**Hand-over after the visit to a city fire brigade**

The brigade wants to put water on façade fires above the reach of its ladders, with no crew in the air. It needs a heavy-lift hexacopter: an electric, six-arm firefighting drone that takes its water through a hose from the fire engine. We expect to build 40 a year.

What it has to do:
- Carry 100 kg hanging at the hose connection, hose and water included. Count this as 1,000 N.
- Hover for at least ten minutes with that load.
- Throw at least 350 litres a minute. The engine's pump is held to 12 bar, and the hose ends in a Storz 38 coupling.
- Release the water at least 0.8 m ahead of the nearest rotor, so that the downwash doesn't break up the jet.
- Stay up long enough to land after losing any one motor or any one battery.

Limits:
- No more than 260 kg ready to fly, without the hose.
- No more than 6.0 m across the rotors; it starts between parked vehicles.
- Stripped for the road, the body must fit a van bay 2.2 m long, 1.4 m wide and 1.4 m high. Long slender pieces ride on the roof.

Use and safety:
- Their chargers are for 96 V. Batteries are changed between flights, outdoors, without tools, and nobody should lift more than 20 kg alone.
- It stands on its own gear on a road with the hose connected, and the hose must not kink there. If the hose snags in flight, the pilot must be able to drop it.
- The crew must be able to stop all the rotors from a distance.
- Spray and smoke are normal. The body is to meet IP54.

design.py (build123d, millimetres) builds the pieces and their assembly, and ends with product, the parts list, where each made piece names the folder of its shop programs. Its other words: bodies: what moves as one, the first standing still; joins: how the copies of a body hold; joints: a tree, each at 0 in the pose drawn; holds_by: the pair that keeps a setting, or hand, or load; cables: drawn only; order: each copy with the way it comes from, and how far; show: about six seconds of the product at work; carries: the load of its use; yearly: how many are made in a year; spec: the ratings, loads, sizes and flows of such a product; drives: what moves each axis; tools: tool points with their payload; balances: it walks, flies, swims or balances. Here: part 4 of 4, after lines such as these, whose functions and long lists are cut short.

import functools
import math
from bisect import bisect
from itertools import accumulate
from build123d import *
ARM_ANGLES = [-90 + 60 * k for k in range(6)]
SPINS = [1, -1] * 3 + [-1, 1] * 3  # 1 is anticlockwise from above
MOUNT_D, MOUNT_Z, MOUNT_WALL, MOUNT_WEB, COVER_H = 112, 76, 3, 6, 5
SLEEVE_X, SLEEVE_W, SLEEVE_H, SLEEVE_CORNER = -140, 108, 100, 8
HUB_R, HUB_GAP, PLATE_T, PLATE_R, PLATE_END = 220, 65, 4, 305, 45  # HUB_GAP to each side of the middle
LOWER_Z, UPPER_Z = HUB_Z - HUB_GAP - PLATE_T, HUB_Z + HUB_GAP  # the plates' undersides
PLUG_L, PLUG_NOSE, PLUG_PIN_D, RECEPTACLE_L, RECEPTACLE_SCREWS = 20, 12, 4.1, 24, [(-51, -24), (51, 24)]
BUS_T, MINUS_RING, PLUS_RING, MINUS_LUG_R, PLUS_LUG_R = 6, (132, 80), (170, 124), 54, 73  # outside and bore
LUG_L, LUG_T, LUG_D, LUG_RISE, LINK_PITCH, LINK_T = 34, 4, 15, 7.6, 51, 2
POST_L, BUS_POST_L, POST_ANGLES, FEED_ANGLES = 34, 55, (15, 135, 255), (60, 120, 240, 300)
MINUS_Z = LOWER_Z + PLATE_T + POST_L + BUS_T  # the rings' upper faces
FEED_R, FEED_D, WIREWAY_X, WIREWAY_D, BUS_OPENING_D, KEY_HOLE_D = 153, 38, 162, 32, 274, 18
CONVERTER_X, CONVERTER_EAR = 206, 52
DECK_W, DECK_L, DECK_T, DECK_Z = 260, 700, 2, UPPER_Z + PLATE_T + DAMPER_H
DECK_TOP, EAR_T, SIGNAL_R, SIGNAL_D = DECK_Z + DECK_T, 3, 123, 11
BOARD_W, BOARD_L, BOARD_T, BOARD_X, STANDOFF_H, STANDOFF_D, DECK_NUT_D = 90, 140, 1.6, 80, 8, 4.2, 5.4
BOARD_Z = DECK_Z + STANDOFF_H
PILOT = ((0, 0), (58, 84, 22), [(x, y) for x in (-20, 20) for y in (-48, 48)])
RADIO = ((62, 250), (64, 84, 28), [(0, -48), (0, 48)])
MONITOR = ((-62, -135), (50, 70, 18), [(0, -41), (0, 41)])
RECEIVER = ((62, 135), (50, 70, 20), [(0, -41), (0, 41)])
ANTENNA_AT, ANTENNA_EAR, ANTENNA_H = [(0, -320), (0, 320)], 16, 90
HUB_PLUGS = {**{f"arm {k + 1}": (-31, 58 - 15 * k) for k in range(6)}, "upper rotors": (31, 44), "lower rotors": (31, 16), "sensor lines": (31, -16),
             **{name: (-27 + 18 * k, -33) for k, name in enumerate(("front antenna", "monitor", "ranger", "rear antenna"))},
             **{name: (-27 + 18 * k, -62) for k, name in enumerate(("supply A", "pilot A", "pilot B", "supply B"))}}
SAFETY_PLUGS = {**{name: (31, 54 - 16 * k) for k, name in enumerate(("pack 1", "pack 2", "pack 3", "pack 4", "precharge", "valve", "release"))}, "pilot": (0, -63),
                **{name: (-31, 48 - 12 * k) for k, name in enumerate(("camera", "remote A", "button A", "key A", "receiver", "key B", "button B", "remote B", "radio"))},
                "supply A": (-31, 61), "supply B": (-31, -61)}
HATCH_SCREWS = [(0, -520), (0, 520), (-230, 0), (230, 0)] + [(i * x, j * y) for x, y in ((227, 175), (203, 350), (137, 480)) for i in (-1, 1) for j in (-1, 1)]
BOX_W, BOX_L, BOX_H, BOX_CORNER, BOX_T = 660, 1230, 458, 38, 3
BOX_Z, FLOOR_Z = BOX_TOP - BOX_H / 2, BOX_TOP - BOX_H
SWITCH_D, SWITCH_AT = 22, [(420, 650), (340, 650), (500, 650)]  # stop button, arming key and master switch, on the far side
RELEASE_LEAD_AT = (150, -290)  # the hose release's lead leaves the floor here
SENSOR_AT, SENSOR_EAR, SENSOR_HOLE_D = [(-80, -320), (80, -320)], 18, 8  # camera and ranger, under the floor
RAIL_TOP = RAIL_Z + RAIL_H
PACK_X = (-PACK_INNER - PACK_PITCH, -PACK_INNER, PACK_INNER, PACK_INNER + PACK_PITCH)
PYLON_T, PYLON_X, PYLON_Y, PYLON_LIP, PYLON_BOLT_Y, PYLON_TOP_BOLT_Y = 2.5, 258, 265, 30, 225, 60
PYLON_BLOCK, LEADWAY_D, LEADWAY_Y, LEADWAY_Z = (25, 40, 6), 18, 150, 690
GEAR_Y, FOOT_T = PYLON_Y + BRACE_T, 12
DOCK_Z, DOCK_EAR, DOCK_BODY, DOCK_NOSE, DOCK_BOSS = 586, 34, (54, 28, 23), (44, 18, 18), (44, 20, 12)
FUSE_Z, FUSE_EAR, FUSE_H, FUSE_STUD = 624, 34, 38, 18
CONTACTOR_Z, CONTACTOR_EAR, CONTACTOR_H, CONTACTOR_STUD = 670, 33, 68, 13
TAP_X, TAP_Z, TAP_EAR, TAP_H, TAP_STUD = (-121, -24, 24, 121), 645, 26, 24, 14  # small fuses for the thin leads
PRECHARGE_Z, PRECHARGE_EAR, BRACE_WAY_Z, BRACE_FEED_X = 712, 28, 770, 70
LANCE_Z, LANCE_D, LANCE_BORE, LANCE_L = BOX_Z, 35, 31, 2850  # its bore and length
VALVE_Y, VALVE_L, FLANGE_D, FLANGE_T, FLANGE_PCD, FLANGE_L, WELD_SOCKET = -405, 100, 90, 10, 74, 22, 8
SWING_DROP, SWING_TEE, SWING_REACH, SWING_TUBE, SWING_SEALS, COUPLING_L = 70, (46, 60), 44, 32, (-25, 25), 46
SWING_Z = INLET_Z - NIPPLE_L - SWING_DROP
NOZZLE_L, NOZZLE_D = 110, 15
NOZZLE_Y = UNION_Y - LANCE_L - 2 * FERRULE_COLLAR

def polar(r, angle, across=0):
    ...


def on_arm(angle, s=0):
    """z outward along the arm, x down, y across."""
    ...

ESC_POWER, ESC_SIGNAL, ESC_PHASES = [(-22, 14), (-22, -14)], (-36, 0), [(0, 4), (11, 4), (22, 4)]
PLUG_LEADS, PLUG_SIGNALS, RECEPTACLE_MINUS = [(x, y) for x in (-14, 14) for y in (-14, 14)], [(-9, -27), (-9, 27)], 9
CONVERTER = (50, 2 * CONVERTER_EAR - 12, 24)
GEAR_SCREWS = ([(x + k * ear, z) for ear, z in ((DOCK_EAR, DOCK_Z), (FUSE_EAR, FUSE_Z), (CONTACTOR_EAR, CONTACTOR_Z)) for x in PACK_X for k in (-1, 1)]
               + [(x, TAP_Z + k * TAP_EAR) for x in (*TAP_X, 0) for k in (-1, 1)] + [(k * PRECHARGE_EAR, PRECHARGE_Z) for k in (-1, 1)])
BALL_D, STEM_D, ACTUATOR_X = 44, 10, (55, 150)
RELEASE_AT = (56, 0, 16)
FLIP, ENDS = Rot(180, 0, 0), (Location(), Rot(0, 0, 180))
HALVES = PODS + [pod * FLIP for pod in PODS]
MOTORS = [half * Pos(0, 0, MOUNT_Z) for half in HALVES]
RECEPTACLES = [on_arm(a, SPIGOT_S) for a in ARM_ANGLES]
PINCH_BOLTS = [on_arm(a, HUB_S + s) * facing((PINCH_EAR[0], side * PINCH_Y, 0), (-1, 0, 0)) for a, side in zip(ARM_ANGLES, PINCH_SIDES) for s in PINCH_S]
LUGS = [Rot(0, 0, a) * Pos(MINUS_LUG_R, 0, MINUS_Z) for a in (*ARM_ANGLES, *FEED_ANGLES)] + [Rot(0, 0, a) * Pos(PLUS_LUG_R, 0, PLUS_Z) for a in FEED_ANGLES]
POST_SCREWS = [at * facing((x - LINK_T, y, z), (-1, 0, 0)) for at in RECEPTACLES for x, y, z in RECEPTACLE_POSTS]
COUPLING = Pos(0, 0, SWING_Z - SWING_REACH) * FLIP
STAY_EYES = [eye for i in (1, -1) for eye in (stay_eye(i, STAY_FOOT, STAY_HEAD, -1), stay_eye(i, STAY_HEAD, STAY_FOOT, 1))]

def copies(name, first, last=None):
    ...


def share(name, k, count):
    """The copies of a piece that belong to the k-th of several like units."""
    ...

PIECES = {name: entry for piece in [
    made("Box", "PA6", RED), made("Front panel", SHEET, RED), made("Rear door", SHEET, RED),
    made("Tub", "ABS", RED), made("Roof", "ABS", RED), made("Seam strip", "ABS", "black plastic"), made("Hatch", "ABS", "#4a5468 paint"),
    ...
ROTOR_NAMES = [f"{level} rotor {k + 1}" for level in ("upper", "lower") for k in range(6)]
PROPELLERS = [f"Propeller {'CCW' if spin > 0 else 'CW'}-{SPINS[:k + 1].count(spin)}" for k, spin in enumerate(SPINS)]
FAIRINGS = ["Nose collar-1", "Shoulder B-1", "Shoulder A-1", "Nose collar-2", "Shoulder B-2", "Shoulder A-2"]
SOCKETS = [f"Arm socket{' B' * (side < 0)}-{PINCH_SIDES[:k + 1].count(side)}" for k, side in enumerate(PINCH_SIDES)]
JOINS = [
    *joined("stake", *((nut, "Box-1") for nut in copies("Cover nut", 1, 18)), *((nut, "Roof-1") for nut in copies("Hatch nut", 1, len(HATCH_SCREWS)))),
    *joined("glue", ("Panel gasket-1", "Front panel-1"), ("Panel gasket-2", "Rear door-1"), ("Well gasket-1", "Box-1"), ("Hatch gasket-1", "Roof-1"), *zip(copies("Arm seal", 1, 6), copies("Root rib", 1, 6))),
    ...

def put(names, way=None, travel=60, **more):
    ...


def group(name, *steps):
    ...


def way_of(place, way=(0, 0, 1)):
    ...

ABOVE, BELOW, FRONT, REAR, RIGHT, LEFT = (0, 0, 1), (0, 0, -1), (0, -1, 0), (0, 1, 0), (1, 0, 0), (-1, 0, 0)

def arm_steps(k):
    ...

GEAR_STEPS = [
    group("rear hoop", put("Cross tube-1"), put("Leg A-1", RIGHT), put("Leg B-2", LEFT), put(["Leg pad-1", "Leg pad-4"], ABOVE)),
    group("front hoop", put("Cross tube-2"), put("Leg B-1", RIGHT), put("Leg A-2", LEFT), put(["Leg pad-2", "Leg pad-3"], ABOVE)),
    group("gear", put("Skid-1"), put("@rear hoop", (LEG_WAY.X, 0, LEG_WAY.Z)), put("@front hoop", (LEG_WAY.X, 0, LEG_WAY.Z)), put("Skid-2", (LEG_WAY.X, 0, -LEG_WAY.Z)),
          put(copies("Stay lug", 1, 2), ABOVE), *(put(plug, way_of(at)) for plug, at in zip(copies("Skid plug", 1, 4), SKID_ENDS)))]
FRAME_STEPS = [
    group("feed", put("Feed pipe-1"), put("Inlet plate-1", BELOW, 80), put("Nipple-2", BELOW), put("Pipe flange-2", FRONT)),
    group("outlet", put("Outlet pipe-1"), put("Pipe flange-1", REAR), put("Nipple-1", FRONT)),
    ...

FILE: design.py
TOWER_STEPS = [
    *(group(f"socket {k + 1}", put(SOCKETS[k]), put(f"Arm receptacle-{k + 1}", -way_of(at)), put(share("Receptacle screw", k, 2), -way_of(at))) for k, at in enumerate(RECEPTACLES)),
    *(group(f"pylon {k + 1}", put(f"Pylon-{k + 1}"), put(share("Clinch nut", 2 * k, 3), way_of(end, REAR), 20), put(share("Clinch nut", 2 * k + 1, 3), way_of(end, FRONT), 20)) for k, end in enumerate(ENDS)),
    group("upper plate", put("Upper plate-1"), put(copies("Loom grommet", 3, 4), ABOVE)),
    group("power gear", put("Rear brace-1"), put(copies("Brace nut", 1, len(GEAR_SCREWS)), FRONT, 20), put([*copies("Brace grommet", 1, 2), "Coil grommet-1"], REAR, 20), put("Battery pad-4", BELOW, 30),
          put([*copies("Battery plug", 1, 4), *copies("Fuse", 1, 4), *copies("Contactor", 1, 4), *copies("Tap fuse", 1, 4), "Precharge fuse-1", "Precharge unit-1"], REAR),
          put(copies("Unit screw", 1, len(GEAR_SCREWS)), REAR, 90)),
    group("deck", put("Deck-1"), put(copies("Deck grommet", 1, 2), ABOVE), put(copies("Standoff", 1, 12) + copies("Deck nut", 1, 14), BELOW),
          put(["Hub board-1", "Safety board-1", "Flight controller-1", "Radio-1", "Power monitor-1", "Stop receiver-1", *copies("Antenna", 1, 2)], ABOVE),
          put(copies("Board screw", 1, 12) + copies("Module screw", 1, 14), ABOVE)),
    group("tower", put("Lower plate-1"), put(copies("Loom grommet", 1, 2) + copies("Feed grommet", 1, 4), ABOVE), put(copies("Insulator", 1, 3), ABOVE), put(copies("Insulator screw", 1, 3), BELOW),
          put("Busbar-1", ABOVE), put(copies("Bus post", 1, 3), ABOVE), *(put(f"@socket {k}", ABOVE, 150) for k in range(1, 7)), put(copies("Plate screw", 25, 44), BELOW), put(copies("Socket pin", 13, 24), BELOW, 30),
          put(copies("Cable lug", 1, 10), ABOVE, 120), put(copies("Lug screw", 1, 10), ABOVE, 120), put("Plus busbar-1", ABOVE), put(copies("Insulator screw", 4, 6), ABOVE),
          put(copies("Cable lug", 11, 14) + copies("Controller fuse", 1, 12), ABOVE), put(copies("Lug screw", 11, 14) + copies("Fuse screw", 1, 12), ABOVE),
          *(put(screw, way_of(at)) for screw, at in zip(copies("Fuse screw", 13, 24), POST_SCREWS)),
          put("@pylon 1", BELOW), put("@pylon 2", BELOW), put(copies("Pylon bolt", 5, 8), ABOVE), put(copies("Pylon block", 5, 8), BELOW, 30), put(copies("Frame nut", 17, 20), BELOW, 30),
          put(copies("Pylon grommet", 1, 2), RIGHT, 20), put("Pylon grommet-3", LEFT, 20),
          put("Brace-1", FRONT), put("Battery pad-3", BELOW, 30), put("@power gear", REAR), put(copies("Brace screw", 1, 4), BELOW, 30), put(copies("Pylon screw", 3, 6), FRONT), put(copies("Pylon screw", 7, 10), REAR),
          put("@upper plate", ABOVE, 80), put(copies("Plate screw", 1, 24) + copies("Socket pin", 1, 12), ABOVE), put(copies("Converter", 1, 2) + copies("Damper", 1, 4), ABOVE), put(copies("Module screw", 19, 22), ABOVE),
          put("@deck", ABOVE), put(copies("Module screw", 15, 18), ABOVE))]
LANCE_STEPS = [
    group("lance", put("Lance-1"), put("Lance clamp-1", REAR, 1300), put("Union nut-1", REAR), put("Union nut-2", FRONT), put("Lance ferrule-1", REAR, 100), put("Lance ferrule-2", FRONT, 100),
          put("O-ring-3", REAR, 40), put("O-ring-4", FRONT, 40), put("Nozzle-1", FRONT)),
    *(group(f"stay {j + 1}", put(f"Stay-{j + 1}"), *(put(f"{name}-{k + 1}", -way_of(STAY_EYES[k])) for k in (2 * j, 2 * j + 1) for name in ("Stay end", "Rod end nut", "Rod end"))) for j in (0, 1))]
# Each fairing is bonded on a mandrel that stands in its socket, so that its mouth is true to the arm whatever the box and tub stray.
# Each arm's sleeved harness is pulled in with its plug, and the body's loom is laid in the tower before the upper plate; neither has a step
# Frame, pipes and landing gear are coated after their welds, and the shells painted after bonding
ORDER = [
    *GEAR_STEPS, *FRAME_STEPS, *TOWER_STEPS, *LANCE_STEPS, *(step for k in range(6) for step in arm_steps(k)),
    group("roof", put("Roof-1"), put(copies("Hatch nut", 1, len(HATCH_SCREWS)), ABOVE), put("Hatch gasket-1", ABOVE)),
    group("front panel", put("Front panel-1"), put("Panel gasket-1", REAR)),
    group("rear door", put("Rear door-1"), put("Panel gasket-2", FRONT), put(copies("Relief vent", 1, 2), REAR), put(copies("Vent nut", 1, 2), FRONT)),
    group("box", put("Box-1"), put(copies("Cover nut", 1, 6), FRONT), put(copies("Cover nut", 7, 12), REAR), put(copies("Cover nut", 13, 18), ABOVE),
          put("Well gasket-1", ABOVE), put(["Inlet grommet-1", "Floor grommet-1", *copies("Drain valve", 1, 2)], BELOW, 20),
          put(["Camera-1", "Ranger-1"], BELOW), put(copies("Sensor screw", 1, 4), path=[[0, 0, 150], [0, -400, 0]]), put(["Stop button-1", "Arming key-1", "Master switch-1"], RIGHT), put(copies("Switch nut", 1, 3), LEFT, 40)),
    put("@gear"), put("@box", ABOVE), put("@frame", path=[[0, 0, 105], [0, 1320, 0]]),
    put(copies("Leg bolt", 1, 16), BELOW, 35), *(put(share("Frame nut", k, 8), path=[[0, 0, 120], [0, y, 0]]) for k, y in enumerate((300, -300))),
    put("Panel nut-2", BELOW), put("@swing joint", BELOW), put("Hose coupling-1", BELOW),
    put("Tub-1", ABOVE), put(copies("Cover screw", 7, 12), ABOVE), put(copies("Seam strip", 1, 4), ABOVE), put("@tower", ABOVE, 720), put(copies("Pylon block", 1, 4), ABOVE, 30), put(copies("Pylon bolt", 1, 4), ABOVE, 35),
    put("@gate 1", FRONT, 400), put(copies("Pylon screw", 1, 2), FRONT, 400), put("@outlet", FRONT, 200), put("Valve bracket-1", FRONT, 250),
    put(copies("Bracket screw", 1, 4), FRONT, 30), *(put(f"Frame bolt-{k}", path=[[0, 0, 30], [x, 0, 0], [0, -300, 0]]) for k, x in ((1, -60), (2, 60))),
    put("@roof", ABOVE, 100), *(put(name, way_of(on_arm(a)), 200) for name, a in zip(FAIRINGS, ARM_ANGLES)),
    *(put(f"@arm {k + 1}", way_of(on_arm(a)), 620) for k, a in enumerate(ARM_ANGLES)), put(copies("Lock screw", 1, 6), ABOVE, 300),
    *(put(share("Pinch bolt", k, 2), way_of(PINCH_BOLTS[2 * k]), 350) for k in range(6)),
    put("@front panel", FRONT), put(copies("Cover screw", 1, 6), FRONT), put("Panel nut-1", FRONT), put("@lance", FRONT),
    *(put(f"@stay {k + 1}", path=[[0, -45, 0], [x, 0, 0]]) for k, x in enumerate((700, -700))), put(["Stay bolt-1", "Clamp bolt-1"], RIGHT, 80), put("Stay bolt-2", LEFT), put(["Stay nut-1", "Stay nut-3"], LEFT, 20), put("Stay nut-2", RIGHT, 20),
    put(copies("Battery", 1, 4), REAR, 900), put("@gate 2", REAR, 400), put(copies("Gate screw", 1, 2), REAR, 400),
    put("@rear door", REAR), put(copies("Door screw", 1, 6), REAR), put("Hatch-1", ABOVE, 120), put(copies("Cover screw", 13, 12 + len(HATCH_SCREWS)), ABOVE),
    put(PROPELLERS[:6], ABOVE), *(put(name, path=[[0, 0, -60], [*polar(1000, a), 0]]) for name, a in zip(PROPELLERS[6:], ARM_ANGLES)),
    *(put(share(name, k, count), way) for k, way in enumerate((ABOVE, BELOW)) for name, count in (("Propeller plate", 6), ("Propeller screw", 36))),
]


# ---------------------------------------------------------------- cables
def cable(d, finish, *corners):
    """Straight runs from corner to corner, with bends of 3.2 diameters' radius."""
    corners = [Vector(p) for p in corners]
    ways = [(b - a).normalized() for a, b in zip(corners, corners[1:])]
    points = [(corners[0], ways[0])]
    for corner, u, v in zip(corners[1:], ways, ways[1:]):
        lead = 3.2 * d * math.tan(math.radians(u.get_angle(v)) / 2)
        points += [(corner - u * lead, u), (corner + v * lead, v)]
    return {"d": d, "finish": finish, "through": [["airframe", [round(c, 2) for c in p], [round(c, 4) for c in way]] for p, way in points + [(corners[-1], ways[-1])]]}


def spot(place, *point):
    return (place * Pos(*point)).position


def into(board_x, plugs, name, z):
    """Down from height z into a plug on a board."""
    x, y = plugs[name]
    return (board_x + x, y, z), (board_x + x, y, BOARD_Z + BOARD_T)


def wireway(side, slot, z0, z1):
    """Through both centre plates, in one of a wireway's fifteen slots."""
    x, y = polar(11, 360 * slot / 14) if slot else (0, 0)
    return (side * WIREWAY_X + x, y, z0), (side * WIREWAY_X + x, y, z1)


def coilway(slot):
    """Rearward through the middle of the rear brace, in one of seven slots."""
    x, z = polar(4.5, 60 * slot) if slot else (0, 0)
    return [(x, y, BRACE_WAY_Z + z) for y in (PYLON_Y - 40, GEAR_Y + 45)]


PLUS, MINUS, PHASE, SIGNAL, WIRE, FEED, STRAP = "red rubber", "black rubber", "orange rubber", "grey rubber", 3.5, 15, 4
HUB, SAFETY = functools.partial(into, -BOARD_X, HUB_PLUGS), functools.partial(into, BOARD_X, SAFETY_PLUGS)
LOOM_TOP, ESC_FACE, BOSS_Y, TAP_Y = DECK_TOP + 50, SLEEVE_W / 2 - 2, GEAR_Y - DOCK_BOSS[2], GEAR_Y + TAP_H
LANE_X, CONVERTER_TOP, SWITCH_BACK = PYLON_X + 22, UPPER_Z + PLATE_T + CONVERTER[2], BOX_W / 2 - 30


def down_from(name, slot, z, side=1):
    """From a plug on the safety board, over the deck and down a wireway to the height z."""
    top = LOOM_TOP + 2 * slot
    return [*SAFETY(name, top)[::-1], *wireway(side, slot, top, z)]


def arm_cables(k):
    root, a, out = RECEPTACLES[k], ARM_ANGLES[k], []
    for half, side in ((HALVES[k], 1), (HALVES[k + 6], -1)):
        leads = [(10, PLUS if side * x < 0 else MINUS, x, y, ESC_POWER[side * x > 0]) for x, y in PLUG_LEADS if y * side > 0] + [(5, SIGNAL, x, y, ESC_SIGNAL) for x, y in PLUG_SIGNALS if y * side > 0]
        for d, finish, x, y, (u, z) in leads:
            out.append(cable(d, finish, spot(root, x, y, PLUG_L), spot(on_arm(a), x, y, u - SLEEVE_X), spot(half, u, ESC_FACE, z)))
        # The phase leads loop across the drum, so that a motor lifts out far enough to be unplugged.
        out += [cable(7, PHASE, spot(half, x, ESC_FACE, z), spot(half, x, -44, z), spot(half, x, -44, 50.5), spot(half, x - 11, 12, 50.5), spot(half, x - 11, 12, MOUNT_Z - 2)) for x, z in ESC_PHASES]
    out.append(cable(FEED, MINUS, spot(root, RECEPTACLE_MINUS, 0, -RECEPTACLE_L), spot(LUGS[k], LUG_L, 0, LUG_RISE)))
    x, y = polar(SIGNAL_R, a)
    z, rim = LOOM_TOP + 5 * k, (math.copysign(DECK_W / 2 + 10, x), y / 2)
    rise = [(x, y, z)] if k % 3 == 0 else [(x, y, DECK_Z - 11), (*rim, DECK_Z - 11), (*rim, z)]
    return out + [cable(5, SIGNAL, spot(root, -40, 0, -14), *rise, *HUB(f"arm {k + 1}", z))]


def pack_cables(k):
    """Plug, fuse, contactor, plus ring; plug to minus ring; the fused tap; the contactor's coil; the pack's data."""
    x, feed = PACK_X[k], (2, 1, 0, 3)[k]
    a, i, inner = FEED_ANGLES[feed], math.copysign(1, x), k in (1, 2)
    way, stud_y, fuse_y = i * (BRACE_FEED_X + (8 if inner else -8)), GEAR_Y + CONTACTOR_H - 4, GEAR_Y + FUSE_H - 2

    def riser(lug, r, z):
        end = spot(lug, LUG_L, 0, LUG_RISE)
        return [(*polar(r, a), z), (*polar(r, a), end.Z), end]

    past = [] if inner else [(way, PYLON_Y - 30, BRACE_WAY_Z), (i * 45, 150, BRACE_WAY_Z), (i * 45, 40, BRACE_WAY_Z)]
    return [cable(STRAP, PLUS, (x - i * FUSE_STUD, GEAR_Y + 18, DOCK_Z + DOCK_BODY[1] / 2), (x - i * FUSE_STUD, fuse_y - 4, FUSE_Z - 6)),
            cable(STRAP, PLUS, (x + i * FUSE_STUD, fuse_y + 2, FUSE_Z), (x + i * FUSE_STUD, stud_y, FUSE_Z), (x + i * 3, stud_y, CONTACTOR_Z - CONTACTOR_STUD - 5)),
            cable(FEED, PLUS, (x, stud_y + 4, CONTACTOR_Z + CONTACTOR_STUD + 6), (way, stud_y + 4, BRACE_WAY_Z), *past, *riser(LUGS[10 + feed], FEED_R + 8.5, BRACE_WAY_Z)),
            cable(FEED, MINUS, (x - i * 10, BOSS_Y, DOCK_Z), (x - i * 10, 215, DOCK_Z), *riser(LUGS[6 + feed], FEED_R - 8.5, 640 if inner else 680)),
            cable(WIRE, PLUS, (x + i * FUSE_STUD, fuse_y + 2, FUSE_Z), (x + i * FUSE_STUD, fuse_y + 18, FUSE_Z), (TAP_X[k], fuse_y + 18, TAP_Z - TAP_STUD), (TAP_X[k], TAP_Y, TAP_Z - TAP_STUD)),
            cable(WIRE, SIGNAL, *down_from(f"pack {k + 1}", k + 1, BRACE_WAY_Z), *coilway(k + 1), (x - i * 14, GEAR_Y + 45, CONTACTOR_Z + 50), (x - i * 14, GEAR_Y + 45, CONTACTOR_Z + 22)),
            cable(WIRE, SIGNAL, (x + i * 14, BOSS_Y, DOCK_Z), (x + i * 14, 235, DOCK_Z), (x / 2, 190, 715), *wireway(-1, k + 1, 740, LOOM_TOP + 30),
                  *((MONITOR[0][0] - 15 + 10 * k, MONITOR[0][1] + 25, z) for z in (LOOM_TOP + 30, DECK_TOP + MONITOR[1][2])))]


def supply_cables(i, name):
    """Two packs' taps, a pole of the master switch, a converter; from there to both boards. It is fed ahead of the contactors, so that the avionics wake first."""
    (y, z), out = SWITCH_AT[2], TAP_Z + TAP_STUD
    near, far = TAP_X[2:] if i > 0 else TAP_X[1::-1]
    x, top, lane = i * (CONVERTER_X - CONVERTER[0] / 2), CONVERTER_TOP + 22, GEAR_Y + CONTACTOR_H + 22 + 4 * i
    outlet = lambda v: [(i * CONVERTER_X, v, CONVERTER_TOP), (i * CONVERTER_X, v, LOOM_TOP + 35)]
    return [cable(WIRE, PLUS, (far, TAP_Y, out), (far, lane - 8, out), (near, lane - 8, out), (near, TAP_Y, out)),
            cable(WIRE, PLUS, (near, TAP_Y, out), (near, lane, out), (LANE_X - 20, y + 4 * i, z - 4), (SWITCH_BACK, y + 4 * i, z - 4)),
            cable(WIRE, PLUS, (SWITCH_BACK, y + 4 * i, z + 4), (LANE_X - 20, y + 4 * i, z + 4), (i * 10, lane, 730), *coilway(5 + (i > 0))[::-1], *wireway(i, 14, BRACE_WAY_Z, top),
                  (i * CONVERTER_X, 35, top), (i * CONVERTER_X, 35, CONVERTER_TOP)),
            cable(WIRE, MINUS, (i * MINUS_RING[0] / 2, 0, MINUS_Z - BUS_T / 2), *wireway(i, 0, MINUS_Z - BUS_T / 2, CONVERTER_TOP - 8), (x, 0, CONVERTER_TOP - 8)),
            cable(WIRE, PLUS, *outlet(-30), *SAFETY(f"supply {name}", LOOM_TOP + 35)), cable(WIRE, PLUS, *outlet(-40), *HUB(f"supply {name}", LOOM_TOP + 35))]


def unit_top(unit, x=0, y=0):
    return (unit[0][0] + x, unit[0][1] + y, LOOM_TOP), (unit[0][0] + x, unit[0][1] + y, DECK_TOP + unit[1][2])


def leadway(i, j, slot):
    """Through a grommet in a pylon, to the lane between the batteries and the box's side."""
    y, z = polar(4, 90 * slot)
    return [(i * x, j * LEADWAY_Y + y, LEADWAY_Z + z) for x in (PYLON_X - 40, LANE_X)]


def to_floor(i, slot, x, y):
    """Down a lane, and over the long rail to a hole in the floor."""
    z = RAIL_TOP + 15 + 5 * slot
    return [*leadway(i, -1, slot), (i * LANE_X, y, z), (x, y, z)]

def release_cable():
    """It hangs in a loop about the pivot's axis, so that the coupling swings freely."""
    end = spot(COUPLING, *RELEASE_AT)
    lead = cable(WIRE, SIGNAL, *down_from("release", 7, LEADWAY_Z), *to_floor(1, 0, *RELEASE_LEAD_AT), (*RELEASE_LEAD_AT, FLOOR_Z - 30), (130, -60, FLOOR_Z - 30), (130, 0, SWING_Z),
                 (end.X + 45, 0, end.Z), end)
    for point in lead["through"][-3:]:
        point[0] = "hose swing"
    return lead


CABLES = [
    *(c for k in range(6) for c in arm_cables(k)), *(c for k in range(4) for c in pack_cables(k)), *supply_cables(1, "A"), *supply_cables(-1, "B"),
    cable(WIRE, SIGNAL, *down_from("precharge", 5, BRACE_WAY_Z), *coilway(0), (0, GEAR_Y + 45, PRECHARGE_Z + 20), (0, GEAR_Y + 30, PRECHARGE_Z + 20)),
    cable(WIRE, PLUS, (TAP_X[2], TAP_Y, TAP_Z + TAP_STUD), (TAP_X[2], TAP_Y + 25, TAP_Z + TAP_STUD), (12, TAP_Y + 25, PRECHARGE_Z - 15), (12, GEAR_Y + 30, PRECHARGE_Z - 15)),
    cable(WIRE, PLUS, (0, GEAR_Y + 20, PRECHARGE_Z - 28), (0, TAP_Y - 1, TAP_Z + TAP_STUD + 3)),
    cable(WIRE, PLUS, (0, TAP_Y, TAP_Z - TAP_STUD), (0, GEAR_Y + CONTACTOR_H - 4, TAP_Z - TAP_STUD), (PACK_X[1] + 5, GEAR_Y + CONTACTOR_H - 4, CONTACTOR_Z + CONTACTOR_STUD - 4)),
    cable(WIRE, PLUS, (-12, GEAR_Y + 15, PRECHARGE_Z + 28), *((-BRACE_FEED_X, y, BRACE_WAY_Z + 13) for y in (GEAR_Y + 15, PYLON_Y - 20)), *wireway(-1, 5, BRACE_WAY_Z + 40, LOOM_TOP + 20),
          *((MONITOR[0][0] - 15, MONITOR[0][1] + 10, z) for z in (LOOM_TOP + 20, DECK_TOP + MONITOR[1][2]))),
    cable(WIRE, SIGNAL, *down_from("valve", 6, LEADWAY_Z), *leadway(1, -1, 2), (LANE_X, VALVE_Y, LANCE_Z), (ACTUATOR_X[1], VALVE_Y, LANCE_Z)), release_cable(),
    *(cable(WIRE, SIGNAL, *down_from(name, 8 + k, LEADWAY_Z), *leadway(1, 1, k), (LANE_X, y, z + side), (SWITCH_BACK, y, z + side))
      for k, (name, (y, z), side) in enumerate(zip(("button A", "button B", "key A", "key B"), [SWITCH_AT[0]] * 2 + [SWITCH_AT[1]] * 2, (4, -4) * 2))),
    *(cable(WIRE, SIGNAL, *SAFETY(name, LOOM_TOP)[::-1], *unit_top(RECEIVER, x, -25)) for name, x in (("remote A", -15), ("remote B", 15), ("receiver", 0))),
    cable(WIRE, SIGNAL, *SAFETY("pilot", LOOM_TOP)[::-1], *unit_top(PILOT, 15, -30)),
    *(cable(WIRE, SIGNAL, *HUB(name, LOOM_TOP)[::-1], *unit_top(PILOT, -15, 32 - 16 * k)) for k, name in enumerate(("upper rotors", "lower rotors", "sensor lines", "pilot A", "pilot B"))),
    cable(WIRE, SIGNAL, *unit_top(PILOT, 0, 34)[::-1], (10, 200, LOOM_TOP), *unit_top(RADIO, -10, -32)), cable(WIRE, PLUS, *SAFETY("radio", LOOM_TOP)[::-1], *unit_top(RADIO, 10, -32)),
    *(cable(WIRE, SIGNAL, *HUB(name, LOOM_TOP - 12)[::-1], (x, y * 0.6, LOOM_TOP - 12), (x, y * 0.85, DECK_TOP + 15), (x, y - math.copysign(6, y), DECK_TOP + 15))
      for name, (x, y) in zip(("front antenna", "rear antenna"), ANTENNA_AT)),
    cable(WIRE, SIGNAL, *HUB("monitor", LOOM_TOP)[::-1], *unit_top(MONITOR, 0, -25)),
    *(cable(WIRE, SIGNAL, *start, *wireway(-1, 7 + k, LOOM_TOP, LEADWAY_Z), *to_floor(-1, k, x + side, y), (x + side, y, FLOOR_Z))
      for k, (start, (x, y), side) in enumerate(((unit_top(RADIO, -24, -32)[::-1], SENSOR_AT[0], -2), (SAFETY("camera", LOOM_TOP)[::-1], SENSOR_AT[0], 2), (HUB("ranger", LOOM_TOP)[::-1], SENSOR_AT[1], 0)))),
]

product = {
    "name": "Six-arm coaxial firefighting multirotor",
    "yearly": 40,
    "pieces": PIECES,
    "bodies": {"airframe": [], "valve ball": ["Valve ball-1"], "hose swing": ["Swivel tee-1", "Hose coupling-1"],
               **{name: [f"Motor rotor-{k + 1}", f"Motor magnets-{k + 1}", PROPELLERS[k], f"Propeller plate-{k + 1}", *share("Propeller screw", k, 6)] for k, name in enumerate(ROTOR_NAMES)}},
    "joins": JOINS,
    "joints": [*({"name": name, "type": "hinge", "on": "airframe", "moves": name, "at": list(at.position), "axis": [0, 0, spin]} for name, at, spin in zip(ROTOR_NAMES, MOTORS, SPINS)),
               {"name": "valve", "type": "hinge", "on": "airframe", "moves": "valve ball", "at": [0, VALVE_Y, LANCE_Z], "axis": [1, 0, 0], "range": [0, 90]},
               {"name": "hose", "type": "hinge", "on": "airframe", "moves": "hose swing", "at": [0, 0, SWING_Z], "axis": [1, 0, 0], "range": [-90, 90], "holds_by": "load"}],
    # At 229 kg with 100 kg of hose, the rotors hover on 17 N m, the upper at 2020 rpm and the lower at 2250.
    # At 32 N m (144 A) they turn at 2710 and 3010 rpm, and each pod lifts 1000 N: 1.86 times the weight.
    "drives": [*({"joint": name, "by": [f"Motor stator-{k + 1}", f"Motor rotor-{k + 1}"], "rated": 20, "peak": 32, "speed": 3130 * 6, "brake": False} for k, name in enumerate(ROTOR_NAMES)),
               {"joint": "valve", "by": ["Valve body-1", "Valve ball-1"], "rated": 15, "peak": 20, "speed": 22.5, "brake": False}],
    # The hose belongs to the fire engine, whose pump is held to 12 bar: that is all that the shut valve sees, and the line bears twice as much.
    "tools": [{"on": "Hose coupling-1", "at": [0, 0, SWING_Z - SWING_REACH - COUPLING_L], "payload_kg": 100}],
    "balances": True,
    "carries": [{"on": ["Hose coupling-1"], "newtons": 1000}],
    # 96 V: four packs of 29 Ah, each through its plug, a 450 A fuse and a 500 A contactor, on flat straps of 80 mm2 and 70 mm2 cable to the two busbar rings.
    #   Hover takes 550 A for ten minutes. The flight controller holds a pack to 425 A, and to ten seconds of that: 1700 A at full thrust, 1275 A on three packs.
    #   The supply floats from the frame; the packs are drawn out to isolate it, and are charged and cooled outside.
    #   Each 200 A speed controller has its own 200 A fuse on the plus ring and its own pair of 25 mm2; it gives three phases of 10 mm2 to its 160 A motor.
    #   The motors have no brake or encoder: the controllers sense the windings. Each has its own isolated pulse and speed line to the flight controller, across the hub board.
    # Supplies A and B: the right packs feed converter A and the left ones B, each pack through a 5 A fuse and a diode; the master switch opens both. Either supply flies the aircraft.
    # 12 V 8 A, twice, to the safety board. Each supply has its own fused stop chain through stop receiver, stop button and arming key; diodes join the two for the coils.
    #   So button, key or the pilot's stop transmitter cuts all drives, and no single fuse, plug or converter does. The crew arms before the rotors turn, and stops from afar.
    #   On the flight controller's order the board closes the precharge relay, for 3 s at most. The monitor reads the drop from packs to bus by a two-core lead across that unit, between its fuses.
    #   The idle controllers keep the bus a few volts low, so the first contactor closes within 10 V of the bus, the others within 1 V of the first pack. A contactor (0.25 A, own fuse) then holds itself.
    #   Own fuses also for valve (0.8 A, behind chain A), hose release (0.5 A, behind chain B), camera (0.5 A, on A), radio and its fan (1 A, through a fuse and a diode from each supply, ahead of the chains), and stop receiver.
    # 5 V 4 A, twice, to the hub board: each supply to an inlet of the flight controller (0.8 A), front antenna and battery monitor on A, rear antenna and ranger on B.
    #   Each has its own fuse and its own serial line, and no 5 V goes into the arms. Each pack reports to the monitor.
    "cables": CABLES,
    "order": ORDER,
    "show": [{"move": {**dict.fromkeys(ROTOR_NAMES, 360), "hose": 90}, "seconds": 1.5}, {"move": {**dict.fromkeys(ROTOR_NAMES, 1440), "valve": 90, "hose": 0}, "seconds": 2, "steady": True},
             {"move": dict.fromkeys(ROTOR_NAMES, 2520), "seconds": 1.5, "steady": True}, {"move": {**dict.fromkeys(ROTOR_NAMES, 2880), "valve": 0}, "seconds": 1.5}],
    # The IP number is the aim for box and body; the motors are open and the pods drained
    "spec": {"grams": 200000, "volts": 96, "ip": 54, "mates": [["Nipple-2", "G1 1/2"]],
             "flows": [{"of": "water", "bar": 12, "in": [0, 0, SWING_Z - SWING_REACH - COUPLING_L + 6], "out": [0, NOZZLE_Y - NOZZLE_L + 5, LANCE_Z], "open": {"valve": 90}, "shut": {"valve": 0}, "bore": NOZZLE_D - 1}],
             # full thrust of one pod, and the jet's recoil
             "loads": [{"on": "Pod drum-1", "newtons": 1000, "way": [0, 0, 1]}, {"on": "Nozzle-1", "newtons": 420, "way": [0, 1, 0]}]},
}
